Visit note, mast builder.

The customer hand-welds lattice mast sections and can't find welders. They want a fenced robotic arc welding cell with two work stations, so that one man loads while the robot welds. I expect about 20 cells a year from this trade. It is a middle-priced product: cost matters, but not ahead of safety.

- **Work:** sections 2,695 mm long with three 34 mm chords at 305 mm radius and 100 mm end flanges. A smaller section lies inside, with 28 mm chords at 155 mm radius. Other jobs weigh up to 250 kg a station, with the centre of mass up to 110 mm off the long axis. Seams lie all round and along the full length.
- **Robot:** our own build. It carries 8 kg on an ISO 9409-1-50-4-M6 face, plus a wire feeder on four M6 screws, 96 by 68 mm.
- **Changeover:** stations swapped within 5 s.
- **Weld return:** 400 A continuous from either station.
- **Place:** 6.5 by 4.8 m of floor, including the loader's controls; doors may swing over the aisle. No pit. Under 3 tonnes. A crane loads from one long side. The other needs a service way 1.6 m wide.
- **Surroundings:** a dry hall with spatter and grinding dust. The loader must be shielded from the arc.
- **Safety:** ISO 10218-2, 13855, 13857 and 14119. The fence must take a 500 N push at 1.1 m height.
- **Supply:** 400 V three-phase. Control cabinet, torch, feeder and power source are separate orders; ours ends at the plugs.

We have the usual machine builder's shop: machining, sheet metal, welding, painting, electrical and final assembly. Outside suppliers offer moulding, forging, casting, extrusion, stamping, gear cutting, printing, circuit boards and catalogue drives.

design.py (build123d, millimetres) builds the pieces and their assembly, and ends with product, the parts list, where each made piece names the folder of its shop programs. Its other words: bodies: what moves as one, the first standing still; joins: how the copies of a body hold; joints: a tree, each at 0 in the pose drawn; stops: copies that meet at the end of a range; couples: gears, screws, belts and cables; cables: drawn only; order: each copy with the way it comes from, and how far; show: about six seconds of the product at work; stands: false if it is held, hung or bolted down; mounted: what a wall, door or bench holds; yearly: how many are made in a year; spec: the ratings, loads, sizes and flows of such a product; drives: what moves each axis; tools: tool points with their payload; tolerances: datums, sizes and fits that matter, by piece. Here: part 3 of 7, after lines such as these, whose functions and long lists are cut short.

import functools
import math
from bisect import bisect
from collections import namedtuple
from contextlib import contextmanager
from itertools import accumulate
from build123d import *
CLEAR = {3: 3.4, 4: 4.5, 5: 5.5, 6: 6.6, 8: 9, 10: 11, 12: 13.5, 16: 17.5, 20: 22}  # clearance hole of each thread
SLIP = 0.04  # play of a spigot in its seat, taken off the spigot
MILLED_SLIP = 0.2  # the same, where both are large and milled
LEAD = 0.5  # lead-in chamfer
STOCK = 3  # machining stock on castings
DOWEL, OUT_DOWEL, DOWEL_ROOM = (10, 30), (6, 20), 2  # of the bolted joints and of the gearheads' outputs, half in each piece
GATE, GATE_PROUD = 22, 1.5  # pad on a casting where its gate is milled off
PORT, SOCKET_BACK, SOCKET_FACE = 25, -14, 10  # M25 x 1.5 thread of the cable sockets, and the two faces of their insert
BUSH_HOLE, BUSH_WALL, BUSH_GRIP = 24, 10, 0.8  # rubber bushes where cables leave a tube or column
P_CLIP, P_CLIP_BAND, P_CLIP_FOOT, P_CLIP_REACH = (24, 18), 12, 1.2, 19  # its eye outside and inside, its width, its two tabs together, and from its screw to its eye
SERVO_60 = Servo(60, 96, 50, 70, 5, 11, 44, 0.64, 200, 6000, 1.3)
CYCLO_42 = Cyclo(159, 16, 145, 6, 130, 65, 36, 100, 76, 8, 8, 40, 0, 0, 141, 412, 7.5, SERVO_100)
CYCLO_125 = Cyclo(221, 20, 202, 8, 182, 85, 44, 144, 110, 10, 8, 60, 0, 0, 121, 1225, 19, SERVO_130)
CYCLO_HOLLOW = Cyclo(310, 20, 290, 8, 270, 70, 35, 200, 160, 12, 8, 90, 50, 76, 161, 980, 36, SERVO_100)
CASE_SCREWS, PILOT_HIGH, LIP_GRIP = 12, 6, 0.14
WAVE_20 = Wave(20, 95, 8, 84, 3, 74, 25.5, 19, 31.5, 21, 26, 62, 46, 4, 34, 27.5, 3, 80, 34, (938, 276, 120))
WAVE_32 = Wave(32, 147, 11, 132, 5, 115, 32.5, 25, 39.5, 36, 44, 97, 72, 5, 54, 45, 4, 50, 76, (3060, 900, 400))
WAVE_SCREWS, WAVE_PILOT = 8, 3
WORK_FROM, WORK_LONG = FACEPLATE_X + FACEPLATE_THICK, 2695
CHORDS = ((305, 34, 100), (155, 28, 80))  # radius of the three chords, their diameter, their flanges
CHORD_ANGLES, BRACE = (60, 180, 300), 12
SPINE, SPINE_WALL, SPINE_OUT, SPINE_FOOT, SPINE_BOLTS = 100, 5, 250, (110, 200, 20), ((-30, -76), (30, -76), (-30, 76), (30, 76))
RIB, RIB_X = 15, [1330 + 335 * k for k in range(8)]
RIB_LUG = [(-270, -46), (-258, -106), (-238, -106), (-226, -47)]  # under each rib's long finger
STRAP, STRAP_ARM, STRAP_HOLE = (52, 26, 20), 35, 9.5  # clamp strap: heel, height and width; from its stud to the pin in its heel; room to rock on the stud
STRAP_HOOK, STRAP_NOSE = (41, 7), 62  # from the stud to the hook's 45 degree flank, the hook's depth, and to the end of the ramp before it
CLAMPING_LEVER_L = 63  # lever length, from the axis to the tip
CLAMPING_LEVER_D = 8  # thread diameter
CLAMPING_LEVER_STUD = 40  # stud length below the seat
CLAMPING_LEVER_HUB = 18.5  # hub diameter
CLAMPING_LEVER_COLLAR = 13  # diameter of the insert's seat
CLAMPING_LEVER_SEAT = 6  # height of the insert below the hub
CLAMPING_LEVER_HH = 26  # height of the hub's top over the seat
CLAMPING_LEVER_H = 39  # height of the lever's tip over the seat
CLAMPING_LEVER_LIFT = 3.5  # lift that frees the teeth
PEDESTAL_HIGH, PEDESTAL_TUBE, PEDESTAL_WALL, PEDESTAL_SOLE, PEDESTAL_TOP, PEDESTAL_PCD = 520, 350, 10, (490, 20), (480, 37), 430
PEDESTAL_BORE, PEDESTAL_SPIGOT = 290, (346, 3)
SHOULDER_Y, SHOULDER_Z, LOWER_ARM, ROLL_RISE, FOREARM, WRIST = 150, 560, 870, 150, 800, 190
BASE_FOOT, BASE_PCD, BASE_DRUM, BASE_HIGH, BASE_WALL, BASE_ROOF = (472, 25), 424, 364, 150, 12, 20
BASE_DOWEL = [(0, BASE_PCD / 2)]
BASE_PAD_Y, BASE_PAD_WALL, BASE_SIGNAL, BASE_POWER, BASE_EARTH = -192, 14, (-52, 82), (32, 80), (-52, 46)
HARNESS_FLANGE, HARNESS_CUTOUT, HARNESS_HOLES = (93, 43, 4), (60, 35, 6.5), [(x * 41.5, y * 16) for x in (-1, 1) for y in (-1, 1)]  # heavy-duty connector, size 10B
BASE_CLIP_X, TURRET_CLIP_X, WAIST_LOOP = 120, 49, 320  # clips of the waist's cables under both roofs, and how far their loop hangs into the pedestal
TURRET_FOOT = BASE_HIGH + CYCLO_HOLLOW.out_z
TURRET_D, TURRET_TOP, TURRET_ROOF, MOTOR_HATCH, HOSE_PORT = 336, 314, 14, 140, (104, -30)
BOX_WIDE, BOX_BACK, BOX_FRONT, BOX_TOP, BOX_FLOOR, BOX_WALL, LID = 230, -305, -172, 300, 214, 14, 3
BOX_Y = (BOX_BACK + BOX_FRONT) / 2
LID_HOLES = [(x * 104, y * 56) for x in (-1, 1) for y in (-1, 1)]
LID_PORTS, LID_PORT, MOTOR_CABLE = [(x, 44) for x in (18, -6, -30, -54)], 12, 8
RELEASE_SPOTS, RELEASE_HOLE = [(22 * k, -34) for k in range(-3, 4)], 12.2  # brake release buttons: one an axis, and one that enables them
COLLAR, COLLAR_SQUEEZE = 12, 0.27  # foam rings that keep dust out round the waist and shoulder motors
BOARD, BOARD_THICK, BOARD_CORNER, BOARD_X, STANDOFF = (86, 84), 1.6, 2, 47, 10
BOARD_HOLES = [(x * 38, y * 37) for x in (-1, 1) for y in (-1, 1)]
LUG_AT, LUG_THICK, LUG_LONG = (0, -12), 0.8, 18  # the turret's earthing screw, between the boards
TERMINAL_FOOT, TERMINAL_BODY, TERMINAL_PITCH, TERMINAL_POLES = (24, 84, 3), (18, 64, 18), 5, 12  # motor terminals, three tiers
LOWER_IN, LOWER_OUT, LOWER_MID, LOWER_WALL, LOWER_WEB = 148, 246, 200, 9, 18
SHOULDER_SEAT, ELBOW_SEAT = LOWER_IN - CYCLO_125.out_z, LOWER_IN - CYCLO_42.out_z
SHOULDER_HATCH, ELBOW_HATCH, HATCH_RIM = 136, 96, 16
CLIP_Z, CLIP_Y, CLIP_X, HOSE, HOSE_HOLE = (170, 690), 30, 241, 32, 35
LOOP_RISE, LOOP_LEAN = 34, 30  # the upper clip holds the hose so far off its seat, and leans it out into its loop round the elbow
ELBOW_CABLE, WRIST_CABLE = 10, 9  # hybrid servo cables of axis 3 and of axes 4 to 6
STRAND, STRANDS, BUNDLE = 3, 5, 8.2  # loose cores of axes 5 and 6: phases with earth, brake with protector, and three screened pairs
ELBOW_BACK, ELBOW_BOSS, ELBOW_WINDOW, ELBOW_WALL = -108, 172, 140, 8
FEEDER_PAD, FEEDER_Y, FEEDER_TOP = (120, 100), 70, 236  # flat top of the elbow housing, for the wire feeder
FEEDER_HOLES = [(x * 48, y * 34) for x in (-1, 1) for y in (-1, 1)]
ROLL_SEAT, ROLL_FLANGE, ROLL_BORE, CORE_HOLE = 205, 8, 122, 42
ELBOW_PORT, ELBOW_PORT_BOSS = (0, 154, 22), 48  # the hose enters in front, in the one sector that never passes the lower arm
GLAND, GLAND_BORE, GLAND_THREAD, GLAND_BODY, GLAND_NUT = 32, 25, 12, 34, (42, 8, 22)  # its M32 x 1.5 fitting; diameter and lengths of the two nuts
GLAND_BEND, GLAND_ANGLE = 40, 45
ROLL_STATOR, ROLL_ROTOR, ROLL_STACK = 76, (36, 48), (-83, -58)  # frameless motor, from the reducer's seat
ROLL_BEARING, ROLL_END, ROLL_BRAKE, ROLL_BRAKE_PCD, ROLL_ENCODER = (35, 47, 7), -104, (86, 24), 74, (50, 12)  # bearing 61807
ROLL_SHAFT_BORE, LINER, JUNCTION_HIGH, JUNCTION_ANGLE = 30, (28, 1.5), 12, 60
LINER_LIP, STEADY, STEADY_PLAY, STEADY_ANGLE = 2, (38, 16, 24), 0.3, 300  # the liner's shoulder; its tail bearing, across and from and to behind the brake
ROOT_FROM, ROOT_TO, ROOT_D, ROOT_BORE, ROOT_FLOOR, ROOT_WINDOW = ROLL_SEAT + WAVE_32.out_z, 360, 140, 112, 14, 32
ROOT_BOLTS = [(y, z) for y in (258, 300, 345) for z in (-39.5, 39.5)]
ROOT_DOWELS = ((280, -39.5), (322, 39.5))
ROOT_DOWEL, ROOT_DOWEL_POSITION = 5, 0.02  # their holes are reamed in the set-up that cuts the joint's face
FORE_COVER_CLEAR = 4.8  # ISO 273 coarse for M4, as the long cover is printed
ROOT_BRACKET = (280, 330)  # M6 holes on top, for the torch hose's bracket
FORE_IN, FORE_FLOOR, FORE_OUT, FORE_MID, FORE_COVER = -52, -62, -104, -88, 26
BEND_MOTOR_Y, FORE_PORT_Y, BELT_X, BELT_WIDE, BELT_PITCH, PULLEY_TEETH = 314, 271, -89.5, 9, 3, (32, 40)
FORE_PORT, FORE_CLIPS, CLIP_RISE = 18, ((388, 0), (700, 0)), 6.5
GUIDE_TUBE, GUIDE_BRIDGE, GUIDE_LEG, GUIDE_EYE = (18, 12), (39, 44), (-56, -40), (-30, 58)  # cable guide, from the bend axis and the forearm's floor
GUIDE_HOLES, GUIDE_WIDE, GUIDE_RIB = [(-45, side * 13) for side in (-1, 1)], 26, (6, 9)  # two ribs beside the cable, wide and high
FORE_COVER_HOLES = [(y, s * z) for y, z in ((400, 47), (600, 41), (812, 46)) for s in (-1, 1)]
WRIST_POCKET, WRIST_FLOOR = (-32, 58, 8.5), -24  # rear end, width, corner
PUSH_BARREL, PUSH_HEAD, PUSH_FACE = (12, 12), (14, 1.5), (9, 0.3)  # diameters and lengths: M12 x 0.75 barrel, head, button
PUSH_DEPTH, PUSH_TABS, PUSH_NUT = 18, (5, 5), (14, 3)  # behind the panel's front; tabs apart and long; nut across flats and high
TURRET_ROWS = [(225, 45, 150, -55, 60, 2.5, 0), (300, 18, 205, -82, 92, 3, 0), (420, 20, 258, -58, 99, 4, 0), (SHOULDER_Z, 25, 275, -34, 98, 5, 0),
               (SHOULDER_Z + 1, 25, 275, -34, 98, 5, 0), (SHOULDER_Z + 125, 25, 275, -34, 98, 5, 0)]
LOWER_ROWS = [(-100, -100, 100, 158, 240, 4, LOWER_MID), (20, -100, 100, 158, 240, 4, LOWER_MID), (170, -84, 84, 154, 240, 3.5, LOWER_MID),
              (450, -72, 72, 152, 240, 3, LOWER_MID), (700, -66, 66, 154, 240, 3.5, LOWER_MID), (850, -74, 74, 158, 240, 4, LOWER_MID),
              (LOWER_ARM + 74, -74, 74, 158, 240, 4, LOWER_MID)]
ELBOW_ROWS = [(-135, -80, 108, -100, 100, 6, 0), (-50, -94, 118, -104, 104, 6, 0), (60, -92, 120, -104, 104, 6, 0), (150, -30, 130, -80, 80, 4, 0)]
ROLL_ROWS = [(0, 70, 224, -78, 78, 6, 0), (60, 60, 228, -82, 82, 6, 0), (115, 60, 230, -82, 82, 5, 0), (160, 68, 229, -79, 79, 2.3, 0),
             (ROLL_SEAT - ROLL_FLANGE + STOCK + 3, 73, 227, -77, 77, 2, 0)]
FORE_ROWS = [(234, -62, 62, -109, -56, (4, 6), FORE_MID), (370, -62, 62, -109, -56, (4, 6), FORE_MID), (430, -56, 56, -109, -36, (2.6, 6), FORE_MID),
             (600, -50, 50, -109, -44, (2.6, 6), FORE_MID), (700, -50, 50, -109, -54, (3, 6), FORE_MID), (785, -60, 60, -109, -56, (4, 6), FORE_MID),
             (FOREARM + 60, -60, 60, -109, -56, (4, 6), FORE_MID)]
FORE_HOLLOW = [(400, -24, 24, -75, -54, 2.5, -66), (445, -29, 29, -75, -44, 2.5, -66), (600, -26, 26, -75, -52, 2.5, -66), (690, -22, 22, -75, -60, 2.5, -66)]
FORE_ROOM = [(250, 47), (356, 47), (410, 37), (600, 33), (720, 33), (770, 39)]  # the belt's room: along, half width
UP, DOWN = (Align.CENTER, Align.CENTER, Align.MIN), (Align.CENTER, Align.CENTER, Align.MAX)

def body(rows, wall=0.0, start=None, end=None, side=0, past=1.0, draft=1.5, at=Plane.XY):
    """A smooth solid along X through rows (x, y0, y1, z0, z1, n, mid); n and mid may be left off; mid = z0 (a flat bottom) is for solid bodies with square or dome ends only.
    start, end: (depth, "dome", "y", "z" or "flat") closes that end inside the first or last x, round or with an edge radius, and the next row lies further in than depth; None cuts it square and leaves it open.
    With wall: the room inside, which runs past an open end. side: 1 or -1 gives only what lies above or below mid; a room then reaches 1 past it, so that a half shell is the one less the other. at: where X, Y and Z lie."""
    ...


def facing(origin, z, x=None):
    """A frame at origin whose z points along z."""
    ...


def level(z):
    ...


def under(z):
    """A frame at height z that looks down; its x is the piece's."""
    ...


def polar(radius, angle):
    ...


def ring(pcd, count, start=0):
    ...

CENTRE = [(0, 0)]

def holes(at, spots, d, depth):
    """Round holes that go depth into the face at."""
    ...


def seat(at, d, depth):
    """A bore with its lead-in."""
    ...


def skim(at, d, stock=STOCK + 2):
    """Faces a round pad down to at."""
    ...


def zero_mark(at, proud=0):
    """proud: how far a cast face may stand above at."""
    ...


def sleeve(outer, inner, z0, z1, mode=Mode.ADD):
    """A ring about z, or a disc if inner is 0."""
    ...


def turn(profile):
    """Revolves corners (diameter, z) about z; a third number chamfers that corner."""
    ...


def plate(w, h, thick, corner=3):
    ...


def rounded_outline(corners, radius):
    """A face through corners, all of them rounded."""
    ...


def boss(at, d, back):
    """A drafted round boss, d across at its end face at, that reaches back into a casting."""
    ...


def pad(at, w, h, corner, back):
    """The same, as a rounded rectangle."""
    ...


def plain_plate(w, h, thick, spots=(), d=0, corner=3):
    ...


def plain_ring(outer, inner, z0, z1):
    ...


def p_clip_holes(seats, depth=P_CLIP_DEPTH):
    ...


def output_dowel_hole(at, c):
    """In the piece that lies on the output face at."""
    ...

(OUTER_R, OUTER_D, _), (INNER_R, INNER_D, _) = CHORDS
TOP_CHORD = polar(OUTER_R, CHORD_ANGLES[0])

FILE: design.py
STRAP_SEATS = [(round(x + STRAP_HOOK[0] - d / 2 * math.tan(math.radians(22.5)) - 0.2, 1), y + d / 2)
               for (x, y), d in (((-INNER_R, 0), INNER_D), (TOP_CHORD, OUTER_D))]  # each strap's stud, and the chord's top


def make_rib():
    """A comb on the spine, loaded with -x up: the work is lowered along its ledges until each chord lies in its corner. These stay bare, for the weld current."""
    (ax, ay), (bx, by), ro, ri = TOP_CHORD, polar(INNER_R, CHORD_ANGLES[0]), OUTER_D / 2, INNER_D / 2
    web, back, post = ax + ro, ax + 2 * STRAP_ARM + 14, 2 * STRAP_ARM + 14 - INNER_R
    hug, end = SPINE / 2 + 0.3, SPINE_OUT + 20
    with BuildPart() as rib:
        extrude(rounded_outline([
            (back, -ay - ro - 30), (back - 20, -hug - 40), (end, -hug - 20), (end, -hug), (SPINE_OUT - SPINE / 2, -hug), (SPINE_OUT - SPINE / 2, hug), (end, hug), (end, hug + 20),
            (back - 20, hug + 40), (back, ay - ro - 30), (back, ay + ro), (web, ay + ro), (web, ay - ro), (ax - 24, ay - ro), (ax - 24, ay - ro - 24), (web, ay - ro - 50),
            (web, by + 14), (bx + ri, by + 14), (bx + ri, by - ri), (bx - 22, by - ri), (bx - 22, by - ri - 22), (web - 12, by - 50), (web - 12, 0),
            (post + 20, -ri), (post, ri), (ri - INNER_R, ri), (ri - INNER_R, -ri), (-INNER_R - 30, -ri), (-INNER_R - 60, -ro), (-OUTER_R - 24, -ro), (-OUTER_R - 24, -ro - 26),
            *RIB_LUG, (web - 12, -62), (web - 12, -by + 14), (bx + ri, -by + 14), (bx + ri, -by - ri), (bx - 22, -by - ri), (bx - 22, -by - ri - 22), (web, -by - 50),
            (web, -ay - ro), (ax - 24, -ay - ro), (ax - 24, -ay - ro - 30)], 2), RIB)
        for x, y in STRAP_SEATS:
            holes(facing((x, y, RIB / 2), (0, 1, 0)), CENTRE, 8, 24)
            holes(facing((x + STRAP_ARM, y, RIB / 2), (0, 1, 0)), CENTRE, OUT_DOWEL[0], OUT_DOWEL[1] / 2 + 2 * DOWEL_ROOM)
    return rib.part


def make_strap():
    """Its nose, toward -x, bears on a chord and hooks round it, and its heel bears on the rib. The hook shuts the seat even with the lever two turns slack;
    at three turns the strap rocks open on its heel, and stays on its stud and pin."""
    (heel, high, wide), (hook, deep) = STRAP, STRAP_HOOK
    with BuildPart() as strap:
        extrude(rounded_outline([(-STRAP_NOSE, 2), (-hook - deep - 4, -deep), (-hook - deep, -deep), (-hook, 0), (-25, 0), (-21, 4), (18, 4), (22, 0),
                                 (heel, 0), (heel, high - 8), (20, high), (-20, high), (-STRAP_NOSE, 12)], 2), wide)
        holes(facing((0, high, wide / 2), (0, 1, 0)), CENTRE, STRAP_HOLE, high)
        holes(facing((STRAP_ARM, 0, wide / 2), (0, -1, 0)), CENTRE, OUT_DOWEL[0] + 1, OUT_DOWEL[1] / 2 + DOWEL_ROOM)
    return strap.part


def make_clamping_lever_insert():
    low = Align.CENTER, Align.CENTER, Align.MIN
    with BuildPart() as insert:
        Cylinder(CLAMPING_LEVER_COLLAR / 2, CLAMPING_LEVER_SEAT, align=low)
        chamfer(insert.edges().group_by(Axis.Z)[0], 0.5)
        Cylinder(0.31 * CLAMPING_LEVER_HUB, CLAMPING_LEVER_SEAT + 0.3 * CLAMPING_LEVER_HH, align=low)  # toothed part, inside the hub
        with Locations((0, 0, CLAMPING_LEVER_SEAT)):
            Cylinder(0.12 * CLAMPING_LEVER_HUB, 0.95 * CLAMPING_LEVER_HH - CLAMPING_LEVER_SEAT, align=low)  # screw that holds the lever
        with Locations((0, 0, 0.88 * CLAMPING_LEVER_HH)):
            Cylinder(0.23 * CLAMPING_LEVER_HUB, 0.1 * CLAMPING_LEVER_HH, align=low)
        with Locations((0, 0, 0.98 * CLAMPING_LEVER_HH)):
            Box(0.5 * CLAMPING_LEVER_HUB, 0.07 * CLAMPING_LEVER_HUB, 0.1 * CLAMPING_LEVER_HH, mode=Mode.SUBTRACT)  # screwdriver slot
        with Locations((0, 0, -CLAMPING_LEVER_STUD)):
            Cone(0.4 * CLAMPING_LEVER_D, CLAMPING_LEVER_D / 2, 0.1 * CLAMPING_LEVER_D, align=low)
        with Locations((0, 0, 0.1 * CLAMPING_LEVER_D - CLAMPING_LEVER_STUD)):
            Cylinder(CLAMPING_LEVER_D / 2, CLAMPING_LEVER_STUD - 0.1 * CLAMPING_LEVER_D, align=low)
    return insert.part


def make_clamping_lever_lever():
    low = Align.CENTER, Align.CENTER, Align.MIN
    with BuildPart() as lever:
        # the arm: ovals from the hub up to the tip
        for x, z, w, h in [(0, 0.7 * CLAMPING_LEVER_HH, 0.62, 0.5), (0.3 * CLAMPING_LEVER_L, 0.86 * CLAMPING_LEVER_HH, 0.54, 0.42), (0.65 * CLAMPING_LEVER_L, CLAMPING_LEVER_H - 0.42 * CLAMPING_LEVER_HUB, 0.64, 0.44), (CLAMPING_LEVER_L, CLAMPING_LEVER_H - 0.2 * CLAMPING_LEVER_HUB, 0.68, 0.4)]:
            with BuildSketch(Plane((x, 0, z), x_dir=(0, 1, 0), z_dir=(1, 0, 0))):
                Ellipse(w * CLAMPING_LEVER_HUB / 2, h * CLAMPING_LEVER_HUB / 2)
        loft()
        fillet(lever.edges().group_by(Axis.X)[-1], 0.1 * CLAMPING_LEVER_HUB)
        with Locations((0, 0, CLAMPING_LEVER_SEAT)):
            Cone(CLAMPING_LEVER_HUB / 2, 0.44 * CLAMPING_LEVER_HUB, CLAMPING_LEVER_HH - CLAMPING_LEVER_SEAT, align=low)
        fillet(lever.edges().filter_by(GeomType.CIRCLE).group_by(Axis.Z)[-1], 0.08 * CLAMPING_LEVER_HUB)
        with Locations((0, 0, CLAMPING_LEVER_SEAT)):
            Cylinder(0.31 * CLAMPING_LEVER_HUB + 0.1, 0.3 * CLAMPING_LEVER_HH + 0.3, align=low, mode=Mode.SUBTRACT)
        Cylinder(0.12 * CLAMPING_LEVER_HUB + 0.1, CLAMPING_LEVER_HH, align=low, mode=Mode.SUBTRACT)
        with Locations((0, 0, 0.88 * CLAMPING_LEVER_HH - CLAMPING_LEVER_LIFT - 2.5)):  # room for the lift, the pressed spring and the screw's head
            Cylinder(0.23 * CLAMPING_LEVER_HUB + 0.15, CLAMPING_LEVER_HH, align=low, mode=Mode.SUBTRACT)
    return lever.part


def make_mast():
    """The work: a lattice mast section, three outer and three inner flanged chords with rungs and diagonals between the ribs."""
    bays = [(a + RIB + 14 - WORK_FROM, b - 14 - WORK_FROM) for a, b in zip(RIB_X, RIB_X[1:])]
    rods = []

    def rod(a, b, d):
        rods.append(Solid.make_cylinder(d / 2, (Vector(b) - Vector(a)).length, Plane(a, z_dir=Vector(b) - Vector(a))))

    with BuildPart() as mast:
        for radius, d, flange in CHORDS:
            corners = [polar(radius, angle) for angle in CHORD_ANGLES]
            for a, b in zip(corners, corners[1:] + corners[:1]):
                rod((*a, 0), (*a, WORK_LONG), d)
                rod((*a, 0), (*a, 12), flange)
                rod((*a, WORK_LONG - 12), (*a, WORK_LONG), flange)
                rod((*a, bays[-1][1] + RIB + 28), (*b, bays[-1][1] + RIB + 28), BRACE)
                for start, end in bays:
                    rod((*a, start), (*b, start), BRACE)
                    rod((*a, end - 4), (*b, start + 24), BRACE - 2)
        for angle in CHORD_ANGLES:
            for z in (60, WORK_LONG - 90):
                rod((*polar(INNER_R, angle), z), (*polar(OUTER_R, angle), z), BRACE)
        add(rods[0].fuse(*rods[1:]))
        for radius, d, _ in CHORDS:
            holes(level(WORK_LONG), [polar(radius, angle) for angle in CHORD_ANGLES], d - 8, 60)
    return mast.part


# ================================================================ Arm

def make_pedestal_sole():
    with BuildPart() as sole:
        sleeve(PEDESTAL_SOLE[0], PEDESTAL_BORE, 0, PEDESTAL_SOLE[1])
        holes(level(PEDESTAL_SOLE[1]), ring(PEDESTAL_PCD, 4), CLEAR[20], PEDESTAL_SOLE[1])
    return sole.part


def make_pedestal_tube():
    return plain_ring(PEDESTAL_TUBE, PEDESTAL_TUBE - 2 * PEDESTAL_WALL, PEDESTAL_SOLE[1], PEDESTAL_HIGH - PEDESTAL_TOP[1])


BASE_BOLTS = ring(BASE_PCD, 4, 45)


def make_pedestal_top():
    d, thick = PEDESTAL_TOP
    with BuildPart() as top:
        sleeve(d, PEDESTAL_BORE, 0, thick)
        sleeve(PEDESTAL_SPIGOT[0] - MILLED_SLIP, PEDESTAL_BORE, thick, thick + PEDESTAL_SPIGOT[1])
        holes(level(thick), BASE_BOLTS, 16, thick)
        holes(level(thick), BASE_DOWEL, DOWEL[0], DOWEL[1] / 2 + DOWEL_ROOM)
    return top.part


Casting = namedtuple("Casting", "outside room prints")  # the metal with its stock, the core inside it, and the core's prints through its walls
ALONG_Z = Plane((0, 0, 0), x_dir=(0, 0, 1), z_dir=(1, 0, 0))  # lofts that are parted across x
ALONG_Y = Plane((0, 0, 0), x_dir=(0, 1, 0), z_dir=(1, 0, 0))


def drafted(solid, *ends):
    """Leans flat ends of a body in from its parting across x. An end: a point on its ridge, and the way it faces."""
    for ridge, way in ends:
        for side in (-1, 1):
            solid = solid.split(Plane(ridge, z_dir=Vector(way) + Vector(side * math.tan(math.radians(1.2)), 0, 0)), Keep.BOTTOM)
    return solid


def row_ends(rows):
    """Those of a body along y."""
    return [((row[6], row[0] - way * 0.5, 0), (0, way, 0)) for row, way in ((rows[0], -1), (rows[-1], 1))]


def core_block(corner, *size):
    """A block of a core, its edges rounded so that the metal doesn't tear there."""
    block = Solid.make_box(*size, Plane(corner))
    return block.fillet(4, block.edges())


def cast(casting):
    add(casting.outside)
    for core in (casting.room, *casting.prints):
        if core:
            add(core, mode=Mode.SUBTRACT)


BASE_PAD = facing((0, BASE_PAD_Y, 0), (0, -1, 0))
HARNESS_AT = BASE_PAD * Pos(*BASE_POWER)


def waist_face(z):
    """The waist gearhead hangs in the turret, its motor to the rear."""
    return facing((0, 0, z), (0, 0, -1), (0, -1, 0))


def harness_seat():
    with BuildSketch() as outline:
        RectangleRounded(HARNESS_FLANGE[0] + 8, HARNESS_FLANGE[1] + 8, 10.5)
    return outline.sketch


@functools.cache
def base_casting():
    """A bell on a flange."""
    (foot, thick), r, top, ceiling = BASE_FOOT, BASE_DRUM / 2, BASE_HIGH + STOCK, BASE_HIGH - BASE_ROOF - STOCK
    with BuildPart() as bell:
        with BuildSketch(Plane.XZ) as wall:
            Polygon((0, -STOCK), (foot / 2, -STOCK), (foot / 2 - 1, thick + STOCK), (r, thick + STOCK), (r - 8, top), (0, top), align=None)
            fillet([v for v in wall.vertices() if v.X > 0 and v.Y > 0], 8)
        revolve(axis=Axis.Z)
        add(pad(Pos(0, BASE_PAD_Y + 28, 114), 180, 60, 6, 92))
    with BuildPart() as room:
        turn([(0, -STOCK), (BASE_DRUM - 2 * BASE_WALL, -STOCK), (BASE_DRUM - 2 * BASE_WALL - 14, ceiling), (0, ceiling)])
        fillet(room.faces().sort_by(Axis.Z)[-1].edges(), 8)
        add(core_block((-80, BASE_PAD_Y + BASE_PAD_WALL, 34), 160, 50, 72))  # behind the sockets
    return Casting(bell.part, room.part, (boss(under(-STOCK - 30), BASE_DRUM - 2 * BASE_WALL - 2, 30), boss(level(top + 25), CYCLO_HOLLOW.pilot - 14, 60)))


BASE_CLIPS = {side: facing((side * BASE_CLIP_X + P_CLIP_REACH, 0, BASE_HIGH - BASE_ROOF - STOCK), (0, 0, -1), (0, 1, 0)) for side in (-1, 1)}


def make_base():
    c = CYCLO_HOLLOW
    with BuildPart() as base:
        cast(base_casting())
        skim(under(0), BASE_FOOT[0] + 4)
        seat(under(0), PEDESTAL_SPIGOT[0], PEDESTAL_SPIGOT[1] + 1)
        holes(level(DOWEL[1] / 2 + DOWEL_ROOM), BASE_DOWEL, DOWEL[0], DOWEL[1] / 2 + DOWEL_ROOM)
        skim(level(BASE_HIGH), BASE_DRUM)
        sleeve(c.out_pcd + 24, c.out_pcd - 24, BASE_HIGH - BASE_ROOF - STOCK, BASE_HIGH - BASE_ROOF, Mode.SUBTRACT)
        seat(level(BASE_HIGH), c.pilot, BASE_ROOF + STOCK)
        holes(level(BASE_HIGH), ring(c.out_pcd, c.out_count), CLEAR[c.out_m], BASE_ROOF)
        output_dowel_hole(waist_face(BASE_HIGH), c)
        zero_mark(Pos(-c.od / 2 - 6, 0, BASE_HIGH))
        for spot in BASE_BOLTS:
            skim(Pos(*spot, BASE_FOOT[1]), 30)
        holes(level(BASE_FOOT[1]), BASE_BOLTS, CLEAR[16], BASE_FOOT[1])
        for spot, d, face in ((BASE_SIGNAL, PORT, 42), (BASE_EARTH, 8, 26)):
            skim(BASE_PAD * Pos(*spot), face)
            holes(BASE_PAD, [spot], d, BASE_PAD_WALL)
        extrude(HARNESS_AT * harness_seat(), STOCK + 2, mode=Mode.SUBTRACT)
        with BuildSketch(Plane(HARNESS_AT)):
            RectangleRounded(*HARNESS_CUTOUT)
        extrude(amount=-BASE_PAD_WALL, mode=Mode.SUBTRACT)
        holes(HARNESS_AT, HARNESS_HOLES, 4, BASE_PAD_WALL)
        p_clip_holes(BASE_CLIPS.values())
    return base.part


def shoulder_face(x, way=1):
    return facing((x, SHOULDER_Y, SHOULDER_Z), (way, 0, 0))


def mirrored(rows):
    """Rows of a loft along z, whose own y runs against the arm's."""
    return [(z, -y1, -y0, *rest) for z, y0, y1, *rest in rows]


@functools.cache
def turret_casting():
    """A drum round the waist gearhead, the upright that carries the shoulder, and the box for the boards."""
    c, r, low, roof = CYCLO_HOLLOW, TURRET_D / 2, TURRET_FOOT - STOCK, TURRET_TOP - TURRET_ROOF
    upright = dict(start=(25, "dome"), end=(125, "z"), at=ALONG_Z)
    rows = mirrored(TURRET_ROWS)
    with BuildPart() as drum:
        sleeve(TURRET_D, 0, low - 5, TURRET_TOP + 5)
        fillet(drum.faces().sort_by(Axis.Z)[-1].edges(), 18)
    with BuildPart() as outside:
        add(drafted(drum.part, ((0, 0, low - 3), (0, 0, -1)), ((0, 0, TURRET_TOP + 3), (0, 0, 1))))
        add(body(rows, **upright))
        add(boss(shoulder_face(SHOULDER_SEAT + STOCK), CYCLO_125.od + 9, 60))
        add(boss(shoulder_face(-40, -1), CYCLO_125.body + 34, 35))
        for way in (-1, 1):
            add(pad(facing((way * BOX_WIDE / 2, (BOX_BACK - 110) / 2, BOX_TOP - 48), (way, 0, 0)), -110 - BOX_BACK, 102, 6, BOX_WIDE / 2))
    with BuildPart() as room:
        sleeve(c.body - 2 * STOCK - 2, 0, TURRET_FOOT + 10, roof)
        chamber = Solid.make_cylinder(c.body / 2 + 4, roof - TURRET_FOOT - c.depth + 12, Plane.XY.offset(TURRET_FOOT + c.depth - 12))
        add(chamber.fillet(3, chamber.edges().filter_by(GeomType.CIRCLE)))
        add(body(rows, 12, **upright).cut(boss(shoulder_face(SHOULDER_SEAT + 20), CYCLO_125.od + 4, 54), Solid.make_cylinder(r + 10, TURRET_TOP + 10)))
        with Locations((0, BOX_Y, BOX_FLOOR + STOCK)):
            Box(BOX_WIDE - 2 * BOX_WALL - 10, BOX_FRONT - BOX_BACK - 2 * BOX_WALL - 6, 60, align=UP)
        add(core_block((-80, -200, TURRET_FOOT + c.depth + 5), 160, 120, 30))  # window for the cables
        pocket = Solid.make_box(176, 64, 50, Plane((-88, -199, BOX_FLOOR + STOCK))).cut(Solid.make_cylinder(c.body / 2 + 18, TURRET_TOP))  # evens out the wall under it
        add(pocket.fillet(3, pocket.edges()))
    prints = (Solid.make_cylinder(c.body / 2 - STOCK - 1, 60, Plane.XY.offset(TURRET_FOOT - 45)),
              Solid.make_cylinder(MOTOR_HATCH / 2, 70, Plane((0, -c.offset, roof - 10))),
              Solid.make_box(BOX_WIDE - 2 * BOX_WALL - 10, BOX_FRONT - BOX_BACK - 2 * BOX_WALL - 6, 80, Plane((BOX_WALL + 5 - BOX_WIDE / 2, BOX_BACK + BOX_WALL + 3, BOX_TOP - 40))),
              boss(shoulder_face(SHOULDER_SEAT + 30), CYCLO_125.body - 14, SHOULDER_SEAT + 30), boss(shoulder_face(-70, -1), CYCLO_125.body, 70))
    return Casting(outside.part, room.part, prints)


BOX_ROOM = (BOX_WIDE - 2 * BOX_WALL, BOX_FRONT - BOX_BACK - 2 * BOX_WALL, 10.5)
BOARD_SPOTS = [(side * BOARD_X + x, y) for side in (-1, 1) for x, y in BOARD_HOLES]
TERMINAL_SPOTS = [(x, y) for x, y in BOARD_SPOTS if abs(x) < BOARD_X]
TURRET_CLIPS = {side: facing((side * TURRET_CLIP_X, P_CLIP_REACH, TURRET_TOP - TURRET_ROOF), (0, 0, -1), (-1, 0, 0)) for side in (-1, 1)}


def lid_seat():
    with BuildSketch() as outline, Locations((0, -10)):
        RectangleRounded(BOX_WIDE + 30, BOX_FRONT - BOX_BACK + 22, 12)
    return outline.sketch


def make_turret():
    w, c, foot, lid = CYCLO_HOLLOW, CYCLO_125, under(TURRET_FOOT), Pos(0, BOX_Y, BOX_TOP)
    with BuildPart() as turret:
        cast(turret_casting())
        skim(foot, TURRET_D + 4, 12)
        seat(foot, w.body, w.depth - 10)
        holes(foot, ring(w.pcd, CASE_SCREWS), w.m, 24)
        skim(shoulder_face(SHOULDER_SEAT), c.od + 14)
        seat(shoulder_face(SHOULDER_SEAT), c.body, 50)
        holes(shoulder_face(SHOULDER_SEAT), ring(c.pcd, CASE_SCREWS), c.m, 24)
        extrude(lid * lid_seat(), 20, mode=Mode.SUBTRACT)
        with BuildSketch(Plane(lid)):
            RectangleRounded(*BOX_ROOM)
        extrude(amount=BOX_FLOOR - BOX_TOP, mode=Mode.SUBTRACT)
        holes(lid, LID_HOLES, 5, 15)
        holes(Pos(0, BOX_Y, BOX_FLOOR), BOARD_SPOTS, 3, 9)
        holes(Pos(0, BOX_Y, BOX_FLOOR), [LUG_AT], 4, 9)
        holes(level(TURRET_TOP + 5), [HOSE_PORT], HOSE_HOLE, TURRET_ROOF + 8)
        p_clip_holes(TURRET_CLIPS.values())
    return turret.part


def make_collar(hole, motor):
    """At its free size."""
    more = (hole - motor) / 2 * COLLAR_SQUEEZE / (1 - COLLAR_SQUEEZE)
    return plain_ring(round(hole + more), round(motor - more), 0, COLLAR)


def make_box_lid():
    """The motors' cables slip out through its slots, so it comes off with them in place."""
    with BuildPart() as lid:
        plate(BOX_WIDE, BOX_FRONT - BOX_BACK, LID, 10)
        holes(level(LID), LID_HOLES, CLEAR[5], LID)
        holes(level(LID), LID_PORTS, LID_PORT, LID)
        holes(level(LID), RELEASE_SPOTS, RELEASE_HOLE, LID)
        with Locations(*LID_PORTS):
            Box(MOTOR_CABLE + 1, 30, LID, align=(Align.CENTER, Align.MIN, Align.MIN), mode=Mode.SUBTRACT)
    return lid.part

def make_release_button():
    """Its head lies on z = 0."""
    (barrel, threaded), (head, high), (face, proud), (apart, tab) = PUSH_BARREL, PUSH_HEAD, PUSH_FACE, PUSH_TABS
    with BuildPart() as button:
        Cylinder(head / 2, high, align=UP)
        chamfer(button.edges().sort_by(Axis.Z)[-1], 0.8)
        Cylinder(face / 2, high + proud, align=UP)
        Cylinder(barrel / 2, threaded, align=DOWN)
        Cylinder(barrel / 2 - 1, PUSH_DEPTH, align=DOWN)
        with Locations(*[(side * apart / 2, 0, -PUSH_DEPTH) for side in (-1, 1)]):
            Box(0.5, 2.2, tab, align=DOWN)
    return button.part


def make_release_nut():
    """It hangs under z = 0."""
    with BuildPart() as nut:
        with BuildSketch():
            RegularPolygon(PUSH_NUT[0] / 2, 6, major_radius=False)
            Circle(PUSH_BARREL[0] / 2, mode=Mode.SUBTRACT)
        extrude(amount=-PUSH_NUT[1])
    return nut.part


def make_board():
    return plain_plate(*BOARD, BOARD_THICK, BOARD_HOLES, 3.2, BOARD_CORNER)


def make_earth_lug():
    """It lies on z = 0, its barrel toward -y."""
    with BuildPart() as lug:
        with BuildSketch():
            Circle(4)
            Rectangle(4, LUG_LONG - 6, align=(Align.CENTER, Align.MAX))
            Circle(2.15, mode=Mode.SUBTRACT)
        extrude(amount=LUG_THICK)
        with BuildSketch(Plane(mouth := facing((0, -LUG_LONG, 2.4), (0, -1, 0)))):
            Circle(2.2)
        extrude(amount=-8)
        holes(mouth, [(0, 0)], 3, 7)
    return lug.part


def make_motor_terminals():
    """Keeps the motors' phases off the boards; the springs in its wire ways are left off."""
    wide, _, high = TERMINAL_BODY
    ways = [(TERMINAL_PITCH * (k - (TERMINAL_POLES - 1) / 2), TERMINAL_PITCH * tier) for k in range(TERMINAL_POLES) for tier in (-1, 0, 1)]
    with BuildPart() as block:
        plate(*TERMINAL_FOOT, 2)
        plate(*TERMINAL_BODY, 1)
        holes(level(TERMINAL_FOOT[2]), TERMINAL_SPOTS, CLEAR[3], TERMINAL_FOOT[2])
        for side in (-1, 1):
            holes(facing((side * wide / 2, 0, (high + TERMINAL_FOOT[2]) / 2), (side, 0, 0), (0, 1, 0)), ways, 3, 6)
    return block.part


LOWER_HUBS = ((0, CYCLO_125, SHOULDER_HATCH), (LOWER_ARM, CYCLO_42, ELBOW_HATCH))
LOWER_BOSSES = [(side * CLIP_Y, z) for side in (-1, 1) for z in CLIP_Z]  # in front for the motor hose's clips, behind for the welding hoses' brackets
LOWER_GATE = facing((LOWER_MID, LOWER_ROWS[0][2] + GATE_PROUD, 0), (0, 1, 0))


def side_face(x, y, z, way=1):
    return facing((x, y, z), (way, 0, 0))


def hub_face(z):
    """The output face of the gearhead that the lower arm's hub at z lies on."""
    return side_face(LOWER_IN, 0, z) * Rot(0, 0, 0 if z else 180)


@functools.cache
def lower_arm_casting():
    """From the shoulder axis."""
    ends = dict(start=(100, "z"), end=(74, "z"), at=ALONG_Z)
    with BuildPart() as outside:
        add(body(LOWER_ROWS, **ends))
        for z, c, hatch in LOWER_HUBS:
            add(boss(side_face(LOWER_IN - STOCK, 0, z, -1), c.out_d + 24, 45))
            add(boss(side_face(LOWER_OUT + STOCK, 0, z), hatch + 2 * HATCH_RIM, 40))
        for spot in LOWER_BOSSES:
            add(boss(side_face(CLIP_X + STOCK, *spot), 26, 18))
        add(boss(LOWER_GATE, GATE, 8))
    with BuildPart() as room:
        add(body(LOWER_ROWS, LOWER_WALL, **ends))
        for z, c, hatch in LOWER_HUBS:
            add(boss(side_face(LOWER_IN + LOWER_WEB + STOCK + 2, 0, z), hatch + 8, 32), mode=Mode.SUBTRACT)
    prints = [boss(side_face(LOWER_OUT + 40, 0, z), hatch - 12, LOWER_OUT + 40 - LOWER_MID) for z, _, hatch in LOWER_HUBS]
    prints += [boss(side_face(LOWER_IN - 25, 0, z, -1), c.pilot - 12, 60) for z, c, _ in LOWER_HUBS]
    return Casting(outside.part, room.part, prints)


def make_lower_arm():
    with BuildPart() as arm:
        cast(lower_arm_casting())
        for z, c, hatch in LOWER_HUBS:
            inner, outer = side_face(LOWER_IN, 0, z, -1), side_face(LOWER_OUT, 0, z)
            skim(inner, c.out_d + 30)
            seat(inner, c.pilot, LOWER_WEB + 6)
            skim(outer, hatch + 2 * HATCH_RIM + 6)
            holes(outer, CENTRE, hatch, LOWER_OUT - LOWER_IN - LOWER_WEB)
            holes(inner, ring(c.out_pcd, c.out_count), CLEAR[c.out_m], LOWER_WEB)
            holes(outer, ring(hatch + HATCH_RIM, 4, 45), 4, 12)
            output_dowel_hole(hub_face(z), c)
            zero_mark(hub_face(z) * facing((0, c.out_d / 2 + 12, 4), (0, 1, 0)), 1.5)
        for y, z in LOWER_BOSSES:
            skim(side_face(CLIP_X, y, z), 30)
            holes(side_face(CLIP_X, y, z), CENTRE, 5 if (y, z) == (CLIP_Y, CLIP_Z[0]) else 8, 26)
    return arm.part


def make_cap(hatch, rim=HATCH_RIM):
    """A shallow dished cover with a spigot, for a round opening."""
    d = hatch + 2 * rim
    with BuildPart() as cap:
        turn([(0, 5), (hatch - 20, 5), (hatch - 7, 0), (hatch - 7, -3), (hatch - 1, -3, 0.8), (hatch - 1, 0), (d, 0), (d, 4, 1.5), (hatch - 2, 4), (hatch - 16, 9), (0, 9)])
        holes(level(4), ring(hatch + rim, 4, 45), CLEAR[4], 4)
    return cap.part


def make_hose_clip():
    """Its screw is at the origin; the hose runs along y."""
    with BuildPart() as clip:
        with BuildSketch(Plane.XZ):
            with Locations((HOSE, HOSE / 2 + 2)):
                Circle(HOSE / 2 + 2)
            with Locations((HOSE / 2 - 4, 2)):
                Rectangle(HOSE + 8, 4)
            with Locations((HOSE, HOSE / 2 + 2)):
                Circle(HOSE / 2 + 0.2, mode=Mode.SUBTRACT)
        extrude(amount=8, both=True)
        holes(level(4), CENTRE, CLEAR[5], 4)
    return clip.part


LOOP_EYE = Pos(HOSE, 0, LOOP_RISE) * Rot(LOOP_LEAN - 90, 0, 0)  # its z runs along the hose


def make_loop_clip():
    """Its screw is at the origin; the hose's free loop round the elbow begins in its eye."""
    with BuildPart() as clip:
        with Locations((HOSE / 2 - 2, 0)):
            Box(HOSE + 20, 24, 8, align=UP)
        with Locations((HOSE - 6, 0)):
            Box(28, 20, LOOP_RISE - 8, align=UP)
        with Locations(LOOP_EYE):
            Cylinder(HOSE / 2 + 5, 24)
            Cylinder(HOSE / 2 + 0.2, 60, mode=Mode.SUBTRACT)
        holes(level(8), CENTRE, CLEAR[8], 8)
    return clip.part


GLAND_BENT = Pos(GLAND_BEND, 0, GLAND_NUT[1]) * Rot(0, GLAND_ANGLE, 0) * Pos(-GLAND_BEND, 0)  # the end of its bend


def make_hose_gland():
    """It lies on z = 0 and leans toward +x. Its first nut sets it, and its second holds the hose by its ribs and lets it swivel."""
    nut, first, second = GLAND_NUT
    with BuildPart() as gland:
        turn([(GLAND_BORE, -GLAND_THREAD, 1), (GLAND, -GLAND_THREAD, 1), (GLAND, 0), (nut, 0), (nut, first, 1), (GLAND_BORE, first)])
        with BuildSketch(Plane.XY.offset(first)):
            Circle(GLAND_BODY / 2)
            Circle(GLAND_BORE / 2, mode=Mode.SUBTRACT)
        revolve(axis=Axis((GLAND_BEND, 0, first), (0, 1, 0)), revolution_arc=GLAND_ANGLE)
        with Locations(GLAND_BENT):
            Cylinder(nut / 2, second, align=UP)
        holes(GLAND_BENT * level(second), CENTRE, HOSE, second - 3)
        holes(GLAND_BENT * level(second), CENTRE, GLAND_BORE, second)
    return gland.part


def roll_face(y, way=1):
    return facing((0, y, ROLL_RISE), (0, way, 0))


ROLL_MOUTH = ROLL_SEAT - ROLL_FLANGE
GLAND_AT = facing(ELBOW_PORT, (0, 1, 0))


@functools.cache
def elbow_casting():
    """From the elbow axis: the room of the elbow motor, and above it that of the roll drive."""
    lower, upper = dict(start=(18, "flat"), end=(25, "flat"), at=ALONG_Y), dict(start=(14, "flat"), at=ALONG_Y)
    with BuildPart() as outside:
        add(drafted(body(ELBOW_ROWS, **lower), *row_ends(ELBOW_ROWS)))
        add(drafted(body(ROLL_ROWS, **upper), *row_ends(ROLL_ROWS)))
        add(boss(side_face(ELBOW_SEAT + STOCK, 0, 0), ELBOW_BOSS, 50))
        add(boss(side_face(ELBOW_BACK - STOCK, 0, 0, -1), ELBOW_BOSS, 46))
        add(drafted(boss(GLAND_AT * level(STOCK + 1), ELBOW_PORT_BOSS, 14), ((GLAND_AT * level(STOCK)).position, (0, 1, 0))))
        for way in (-1, 1):
            add(pad(side_face(way * FEEDER_PAD[0] / 2, FEEDER_Y, FEEDER_TOP - 12, way), FEEDER_PAD[1], 28, 4, FEEDER_PAD[0] / 2))
    with BuildPart() as room:
        add(body(ELBOW_ROWS, ELBOW_WALL, **lower))
        add(body(ROLL_ROWS, ELBOW_WALL, **upper))
        add(boss(side_face(ELBOW_SEAT - 26, 0, 0, -1), ELBOW_BOSS - 10, 40), mode=Mode.SUBTRACT)
        add(boss(roll_face(ROLL_MOUTH - 26, -1), 170, 60), mode=Mode.SUBTRACT)
    prints = (boss(side_face(ELBOW_SEAT + 35, 0, 0), CYCLO_42.body - 14, 80), boss(side_face(ELBOW_BACK - 35, 0, 0, -1), ELBOW_WINDOW - 12, 70),
              boss(roll_face(ROLL_MOUTH + 40), ROLL_BORE - 14, 80), boss(roll_face(-30, -1), CORE_HOLE, 50))
    return Casting(outside.part, room.part, prints)


def make_elbow_housing():
    c, w, right, left, front = CYCLO_42, WAVE_32, side_face(ELBOW_SEAT, 0, 0), side_face(ELBOW_BACK, 0, 0, -1), roll_face(ROLL_MOUTH)
    with BuildPart() as housing:
        cast(elbow_casting())
        skim(right, ELBOW_BOSS + 6)
        seat(right, c.body, 32)
        holes(right, ring(c.pcd, CASE_SCREWS), c.m, 20)
        skim(left, ELBOW_BOSS + 6)
        holes(left, CENTRE, ELBOW_WINDOW, 30)
        holes(left, ring(ELBOW_WINDOW + HATCH_RIM, 4, 45), 4, 12)
        skim(front, 162, 8)
        seat(front, ROLL_BORE, 34)
        holes(front, ring(w.pcd, WAVE_SCREWS), w.m, 18)
        skim(GLAND_AT, ELBOW_PORT_BOSS + 6)
        holes(GLAND_AT, CENTRE, GLAND, 2 * ELBOW_WALL)
        with Locations((0, FEEDER_Y, FEEDER_TOP)):
            Box(FEEDER_PAD[0] + 20, FEEDER_PAD[1] + 20, 2 * STOCK, align=UP, mode=Mode.SUBTRACT)
        holes(Pos(0, FEEDER_Y, FEEDER_TOP), FEEDER_HOLES, 6, 12)
    return housing.part


def make_roll_housing():
    """In the roll reducer's frame: it seats the reducer, the stator and the shaft's bearing, and carries the brake."""
    w, od, (low, _), (_, outer, wide) = WAVE_32, ROLL_BORE - 0.15, ROLL_STACK, ROLL_BEARING
    with BuildPart() as housing:
        turn([(w.body, 0, LEAD), (w.body, -w.depth - 2), (ROLL_STATOR, -w.depth - 2, LEAD), (ROLL_STATOR, low), (ROLL_STATOR - 6, low), (ROLL_STATOR - 6, low - 9),
              (outer + SLIP, low - 9, LEAD), (outer + SLIP, low - 9 - wide), (outer - 4, low - 9 - wide), (outer - 4, ROLL_END), (ROLL_BRAKE[0], ROLL_END, LEAD), (ROLL_BRAKE[0], -w.depth - 8),
              (od, -w.depth - 8, 1), (od, -ROLL_FLANGE), (w.od + 3, -ROLL_FLANGE, LEAD), (w.od + 3, 0, LEAD)])
        holes(level(0), ring(w.pcd, WAVE_SCREWS), CLEAR[w.m], ROLL_FLANGE)
        holes(under(ROLL_END), ring(ROLL_BRAKE_PCD, 3), 4, 10)
        holes(facing((0, -ROLL_BRAKE[0] / 2, low - 4.5), (0, -1, 0)), CENTRE, 8, 12)  # the stator's lead
    return housing.part


ROLL_TAIL = ROLL_END - ROLL_BRAKE[1] - ROLL_ENCODER[1] - 2


def make_roll_shaft():
    """Hollow; centred on the reducer's input and screwed to it."""
    w, (low, high), d, rotor = WAVE_32, ROLL_STACK, ROLL_BEARING[0] - 0.02, ROLL_ROTOR[0] - SLIP
    with BuildPart() as shaft:
        turn([(w.in_d, -w.tail + 3, 0.3), (w.in_d, -w.tail), (ROLL_SHAFT_BORE, -w.tail, LEAD), (ROLL_SHAFT_BORE, ROLL_TAIL, LEAD), (d, ROLL_TAIL, LEAD), (d, low - 9),
              (rotor, low - 7), (rotor, high), (rotor + 1.5, high), (rotor + 1.5, -w.tail - 6), (w.in_d + 6, -w.tail - 6, LEAD), (w.in_d + 6, -w.tail + 3, LEAD)])
        holes(level(-w.tail), ring(w.in_pcd, 3), CLEAR[w.in_m], 6)
    return shaft.part


def make_roll_stator():
    return plain_ring(ROLL_STATOR - SLIP, ROLL_ROTOR[1] + 1, *ROLL_STACK)


def make_roll_rotor():
    return plain_ring(ROLL_ROTOR[1], ROLL_ROTOR[0], *ROLL_STACK)


def make_roll_bearing_outer():
    return plain_ring(ROLL_BEARING[1], ROLL_BEARING[0] + 5.06, 0, ROLL_BEARING[2])


def make_roll_bearing_inner():
    return plain_ring(ROLL_BEARING[0] + 5, ROLL_BEARING[0], 0, ROLL_BEARING[2])


READER_HOLES = ((33, -8), (33, 8))


def make_roll_brake():
    """It lies on z = 0."""
    d, long = ROLL_BRAKE
    with BuildPart() as brake:
        turn([(45, 0), (d, 0), (d, long, 1), (45, long), (45, 10), (62, 10), (62, 4), (45, 4)])
        holes(level(long), ring(ROLL_BRAKE_PCD, 3), CLEAR[4], long)
        for angle in (180, JUNCTION_ANGLE, STEADY_ANGLE):
            holes(level(long) * Rot(0, 0, angle), READER_HOLES, 3, 8)
    return brake.part


def make_roll_brake_disc():
    with BuildPart() as disc:
        turn([(ROLL_BEARING[0], 0), (43, 0), (43, 4.2), (61, 4.2), (61, 9.8), (43, 9.8), (43, 16), (ROLL_BEARING[0], 16)])
    return disc.part


def make_encoder_ring():
    return plain_ring(ROLL_ENCODER[0], ROLL_BEARING[0], 2, ROLL_ENCODER[1])


def make_encoder_reader():
    with BuildPart() as reader:
        with BuildSketch():
            with Locations((32, 0)):
                RectangleRounded(16, 26, 2)
            Circle(ROLL_ENCODER[0] / 2 + 0.5, mode=Mode.SUBTRACT)
        extrude(amount=ROLL_ENCODER[1])
        holes(level(ROLL_ENCODER[1]), READER_HOLES, CLEAR[3], ROLL_ENCODER[1])
    return reader.part


def make_roll_junction():
    """The roll's hybrid cable plugs into its back, and the leads of stator, brake and encoder into its sides; the contacts are left off."""
    with BuildPart() as block:
        with BuildSketch(), Locations((36, 0)):
            RectangleRounded(18, 26, 2)
        extrude(amount=JUNCTION_HIGH)
        holes(level(JUNCTION_HIGH), READER_HOLES, CLEAR[3], JUNCTION_HIGH)
    return block.part


LINER_BORE = LINER[0] - 2 * LINER[1]
LINER_TAIL = ROLL_END - ROLL_BRAKE[1] - STEADY[2] - 2


def make_liner():
    """Keeps the wrist's cables off the spinning shaft. It is bonded against a shoulder in the forearm root's floor, and its tail runs in the steady."""
    return plain_ring(LINER[0], LINER_BORE, LINER_TAIL, WAVE_32.out_z + ROOT_FLOOR - LINER_LIP)


def make_liner_steady():
    """It stands on the brake's back, and reaches over the encoder ring. It is centred by a mandrel in the shaft, and holds the liner while the bond sets, too."""
    d, low, high = STEADY
    with BuildPart() as steady:
        with BuildSketch(), Locations((34, 0)):
            RectangleRounded(14, 26, 2)
        extrude(amount=high)
        with BuildSketch(Plane.XY.offset(low)):
            Circle(d / 2)
            Rectangle(34, 26, align=(Align.MIN, Align.CENTER))
        extrude(amount=high - low)
        seat(under(low), LINER[0] + STEADY_PLAY, high - low)
        holes(level(high), READER_HOLES, CLEAR[3], high)
    return steady.part


LINER_WAY = WRIST_CABLE / 2 + 0.5


def make_liner_grip():
    """Holds both bundles, so that the roll twists them along the liner and the loop behind it, and not at their plugs."""
    with BuildPart() as grip:
        turn([(0, -10), (LINER_BORE + BUSH_GRIP / 2, -10, 1), (LINER_BORE + BUSH_GRIP / 2, 0), (LINER[0], 0), (LINER[0], 2), (0, 2)])
        holes(level(2), ring(2 * LINER_WAY, 2), BUNDLE, 12)
    return grip.part


ROOT_SIDE = facing((FORE_IN, 0, 0), (-1, 0, 0), (0, 0, 1))  # on the root's flat: x runs along the forearm
ROOT_CAP_HOLES = [polar((ROOT_D + ROOT_BORE) / 4, angle) for angle in (-105, 0, 105)]


def root_blank():
    """About the roll axis, z, with the forearm's lengths."""
    w, back, floor, hole = WAVE_32, ROOT_FROM - WAVE_PILOT, ROOT_FROM + ROOT_FLOOR, LINER[0] + 0.1
    with BuildPart() as cup:
        turn([(hole, ROOT_FROM, LEAD), (w.out_d, ROOT_FROM), (w.out_d, back, LEAD), (ROOT_D, back, 2), (ROOT_D, ROOT_TO, 1), (ROOT_BORE, ROOT_TO, LEAD),
              (ROOT_BORE, floor), (LINER_BORE, floor), (LINER_BORE, floor - LINER_LIP), (hole, floor - LINER_LIP)])
    return cup.part


def root_window():
    """For the bend motor."""
    with BuildSketch() as window, Locations((ROOT_FROM + ROOT_FLOOR + 72, 0)):
        RectangleRounded(140, 2 * ROOT_WINDOW, 8)
    return window.sketch


def make_forearm_root():
    w, floor = WAVE_32, ROOT_FROM + ROOT_FLOOR
    with BuildPart() as root:
        add(root_blank())
        split(bisect_by=Plane.YZ.offset(FORE_IN))
        extrude(ROOT_SIDE * root_window(), -12, mode=Mode.SUBTRACT)
        holes(level(floor), ring(w.out_pcd, WAVE_SCREWS), CLEAR[w.out_m], ROOT_FLOOR)
        holes(ROOT_SIDE, ROOT_BOLTS, 6, 22)
        holes(ROOT_SIDE, ROOT_DOWELS, ROOT_DOWEL, 22)
        holes(level(ROOT_TO), ROOT_CAP_HOLES, 4, 12)
        holes(facing((0, -ROOT_D / 2, 0), (0, -1, 0)), [(0, z) for z in ROOT_BRACKET], 6, 11)
        zero_mark(facing((0, ROOT_D / 2, ROOT_FROM + 2), (0, 1, 0)))
    return root.part


def make_root_cap():
    with BuildPart() as cap:
        turn([(0, 0), (ROOT_D - 2, 0), (ROOT_D - 2, 3), (ROOT_BORE, 3), (ROOT_BORE - 24, 7), (0, 7)])
        split(bisect_by=Plane.YZ.offset(FORE_IN + 1))
        holes(level(3), ROOT_CAP_HOLES, CLEAR[4], 3)
    return cap.part


def fore_face(x, y=0, way=1):
    """On the forearm, whose lengths count from the elbow axis; its x runs along the forearm."""
    return facing((x, y, 0), (way, 0, 0))


def belt_room(grow=0.0):
    """The outline of the forearm's room."""
    end = FORE_ROOM[-1][1] + grow
    edge = [(y - grow * (k == 0), half + grow) for k, (y, half) in enumerate(FORE_ROOM)]
    with BuildSketch() as outline:
        with BuildLine():
            Polyline((FOREARM, end), *edge[::-1], *[(y, -half) for y, half in edge], (FOREARM, -end))
            ThreePointArc((FOREARM, -end), (FOREARM + end, 0), (FOREARM, end))
        make_face()
        fillet(outline.vertices().group_by(Axis.X)[0], 9 + grow)
    return outline.sketch


ROOT_PAD = (ROOT_TO - ROOT_FROM - 12, 96, 6)
ROOT_PAD_Y = (ROOT_TO + ROOT_FROM) / 2 + 6
FORE_GATE = Pos(FORE_MID, ROOT_PAD_Y, FORE_ROWS[0][2] + GATE_PROUD)


@functools.cache
def forearm_casting():
    """A trough, open toward -x."""
    with BuildPart() as trough:
        add(drafted(body(FORE_ROWS, start=(6, "flat"), end=(60, "z"), at=ALONG_Y), row_ends(FORE_ROWS)[0]))
        add(boss(FORE_GATE, GATE, 8))
        add(pad(fore_face(FORE_IN + STOCK, ROOT_PAD_Y), *ROOT_PAD, 20))
        add(boss(fore_face(FORE_IN + STOCK, FOREARM), WAVE_20.od + 5, 24))
    floor, rim, end = ((fore_face(x, 0, -1) * belt_room(grow)).wire() for x, grow in ((FORE_FLOOR - STOCK, -3), (FORE_MID, -2), (FORE_OUT - 35, -4)))
    return Casting(trough.part, Solid.make_loft([floor, rim], ruled=True).fuse(body(FORE_HOLLOW, start=(24, "dome"), end=(30, "dome"), at=ALONG_Y)), [Solid.make_loft([rim, end], ruled=True)])


def make_forearm():
    w, s, hub, floor = WAVE_20, SERVO_60, fore_face(FORE_IN, FOREARM), fore_face(FORE_FLOOR, 0, -1)
    with BuildPart() as arm:
        cast(forearm_casting())
        split(bisect_by=Plane.YZ.offset(FORE_OUT))
        extrude(floor * belt_room(), FORE_FLOOR - FORE_OUT, dir=(-1, 0, 0), mode=Mode.SUBTRACT)
        with BuildSketch(Plane(fore_face(FORE_IN, ROOT_PAD_Y))):
            RectangleRounded(ROOT_PAD[0] + 8, ROOT_PAD[1] + 8, 10)
        extrude(amount=STOCK + 10, mode=Mode.SUBTRACT)
        skim(hub, w.od + 12)
        seat(hub, w.body, FORE_IN - FORE_FLOOR)
        holes(hub, ring(w.pcd, WAVE_SCREWS), w.m, FORE_IN - FORE_FLOOR)
        holes(floor, ROOT_BOLTS, CLEAR[6], FORE_IN - FORE_FLOOR)
        holes(floor, ROOT_DOWELS, ROOT_DOWEL, FORE_IN - FORE_FLOOR)
        holes(floor, [(FORE_PORT_Y, 0)], FORE_PORT, FORE_IN - FORE_FLOOR)
        holes(floor * Pos(FOREARM, 0), GUIDE_HOLES, 3, FORE_IN - FORE_FLOOR)
        with BuildSketch(Plane(floor * Pos(BEND_MOTOR_Y, 0))):  # the motor slides here to tighten the belt
            SlotCenterToCenter(4, s.spigot + 0.2)
            with Locations(*ring(s.pcd, 4, 45)):
                SlotCenterToCenter(4, CLEAR[s.m])
        extrude(amount=FORE_FLOOR - FORE_IN, mode=Mode.SUBTRACT)
        holes(fore_face(FORE_OUT, 0, -1), FORE_COVER_HOLES, 4, 12)
    return arm.part


def make_forearm_cover():
    """It lies on z = 0."""
    with BuildPart() as cover:
        add(Solid.make_loft([(level(z) * belt_room(grow)).wire() for z, grow in ((0, 3), (FORE_COVER - 6, 1), (FORE_COVER, -5))], ruled=True))
        extrude(belt_room(5), 3)
        with Locations(*FORE_COVER_HOLES):
            Cylinder(6, 3, align=UP)
        add(Solid.make_loft([(level(z) * belt_room(grow)).wire() for z, grow in ((0, 0.5), (FORE_COVER - 7, -1.5), (FORE_COVER - 2.5, -6))], ruled=True), mode=Mode.SUBTRACT)
        holes(level(3), FORE_COVER_HOLES, FORE_COVER_CLEAR, 3)
    return cover.part


def make_cable_clip():
    """Its adhesive foot lies on z = 0, and the cable runs along x."""
    with BuildPart() as clip:
        plate(18, 18, 1.5, 2)
        plate(8, WRIST_CABLE + 4, 2 * CLIP_RISE, 1)
        holes(facing((4, 0, CLIP_RISE), (1, 0, 0)), CENTRE, WRIST_CABLE, 8)
    return clip.part


GUIDE_FOOT, GUIDE_END = 4, FORE_FLOOR - WRIST_FLOOR + 1


def make_bend_guide():
    """A fixed tube that takes the flange motor's cable through the spinning pulley and wave generator. Its leg stands between the belt's strands, and its far end rests in the wrist."""
    (d, bore), (low, high), (rear, front), (eye, rise), (rib, tall) = GUIDE_TUBE, GUIDE_BRIDGE, GUIDE_LEG, GUIDE_EYE, GUIDE_RIB
    with BuildPart() as guide:
        with Locations(((rear + front) / 2, 0)):
            Box(front - rear, 2 * GUIDE_HOLES[1][1] + 7, GUIDE_FOOT, align=UP)
            Box(front - rear, d, high, align=UP)
        with Locations((front / 2, 0, low)):
            Box(-front, GUIDE_WIDE, high + tall - low, align=UP)
        with Locations(((rear + front) / 2, 0, low)):
            Box(front - rear, d, high + tall - low, align=UP)
        sleeve(GUIDE_WIDE, 0, low, high + tall)
        with Locations((0, 0, high)):
            Box(-2 * rear, GUIDE_WIDE - 2 * rib, tall, align=UP, mode=Mode.SUBTRACT)
        turn([(0, GUIDE_END), (d, GUIDE_END, LEAD), (d, low), (0, low)])
        with BuildSketch(Plane.YZ.offset(eye)):
            with Locations((0, rise)):
                Circle(WRIST_CABLE / 2 + 2)
            with Locations((0, (high + rise) / 2)):
                Rectangle(GUIDE_WIDE - 2 * rib, rise - high)
            with Locations((0, rise)):
                Circle(WRIST_CABLE / 2 + 0.1, mode=Mode.SUBTRACT)
        extrude(amount=3, both=True)
        holes(level(high), CENTRE, bore, high - GUIDE_END)
        with Locations(level(high)):
            Cone(bore / 2, bore / 2 + 3, high - low, align=DOWN, mode=Mode.SUBTRACT)
        holes(level(GUIDE_FOOT), GUIDE_HOLES, CLEAR[3], GUIDE_FOOT)
    return guide.part


def pulley_tip(teeth):
    return teeth * BELT_PITCH / math.pi - 0.76
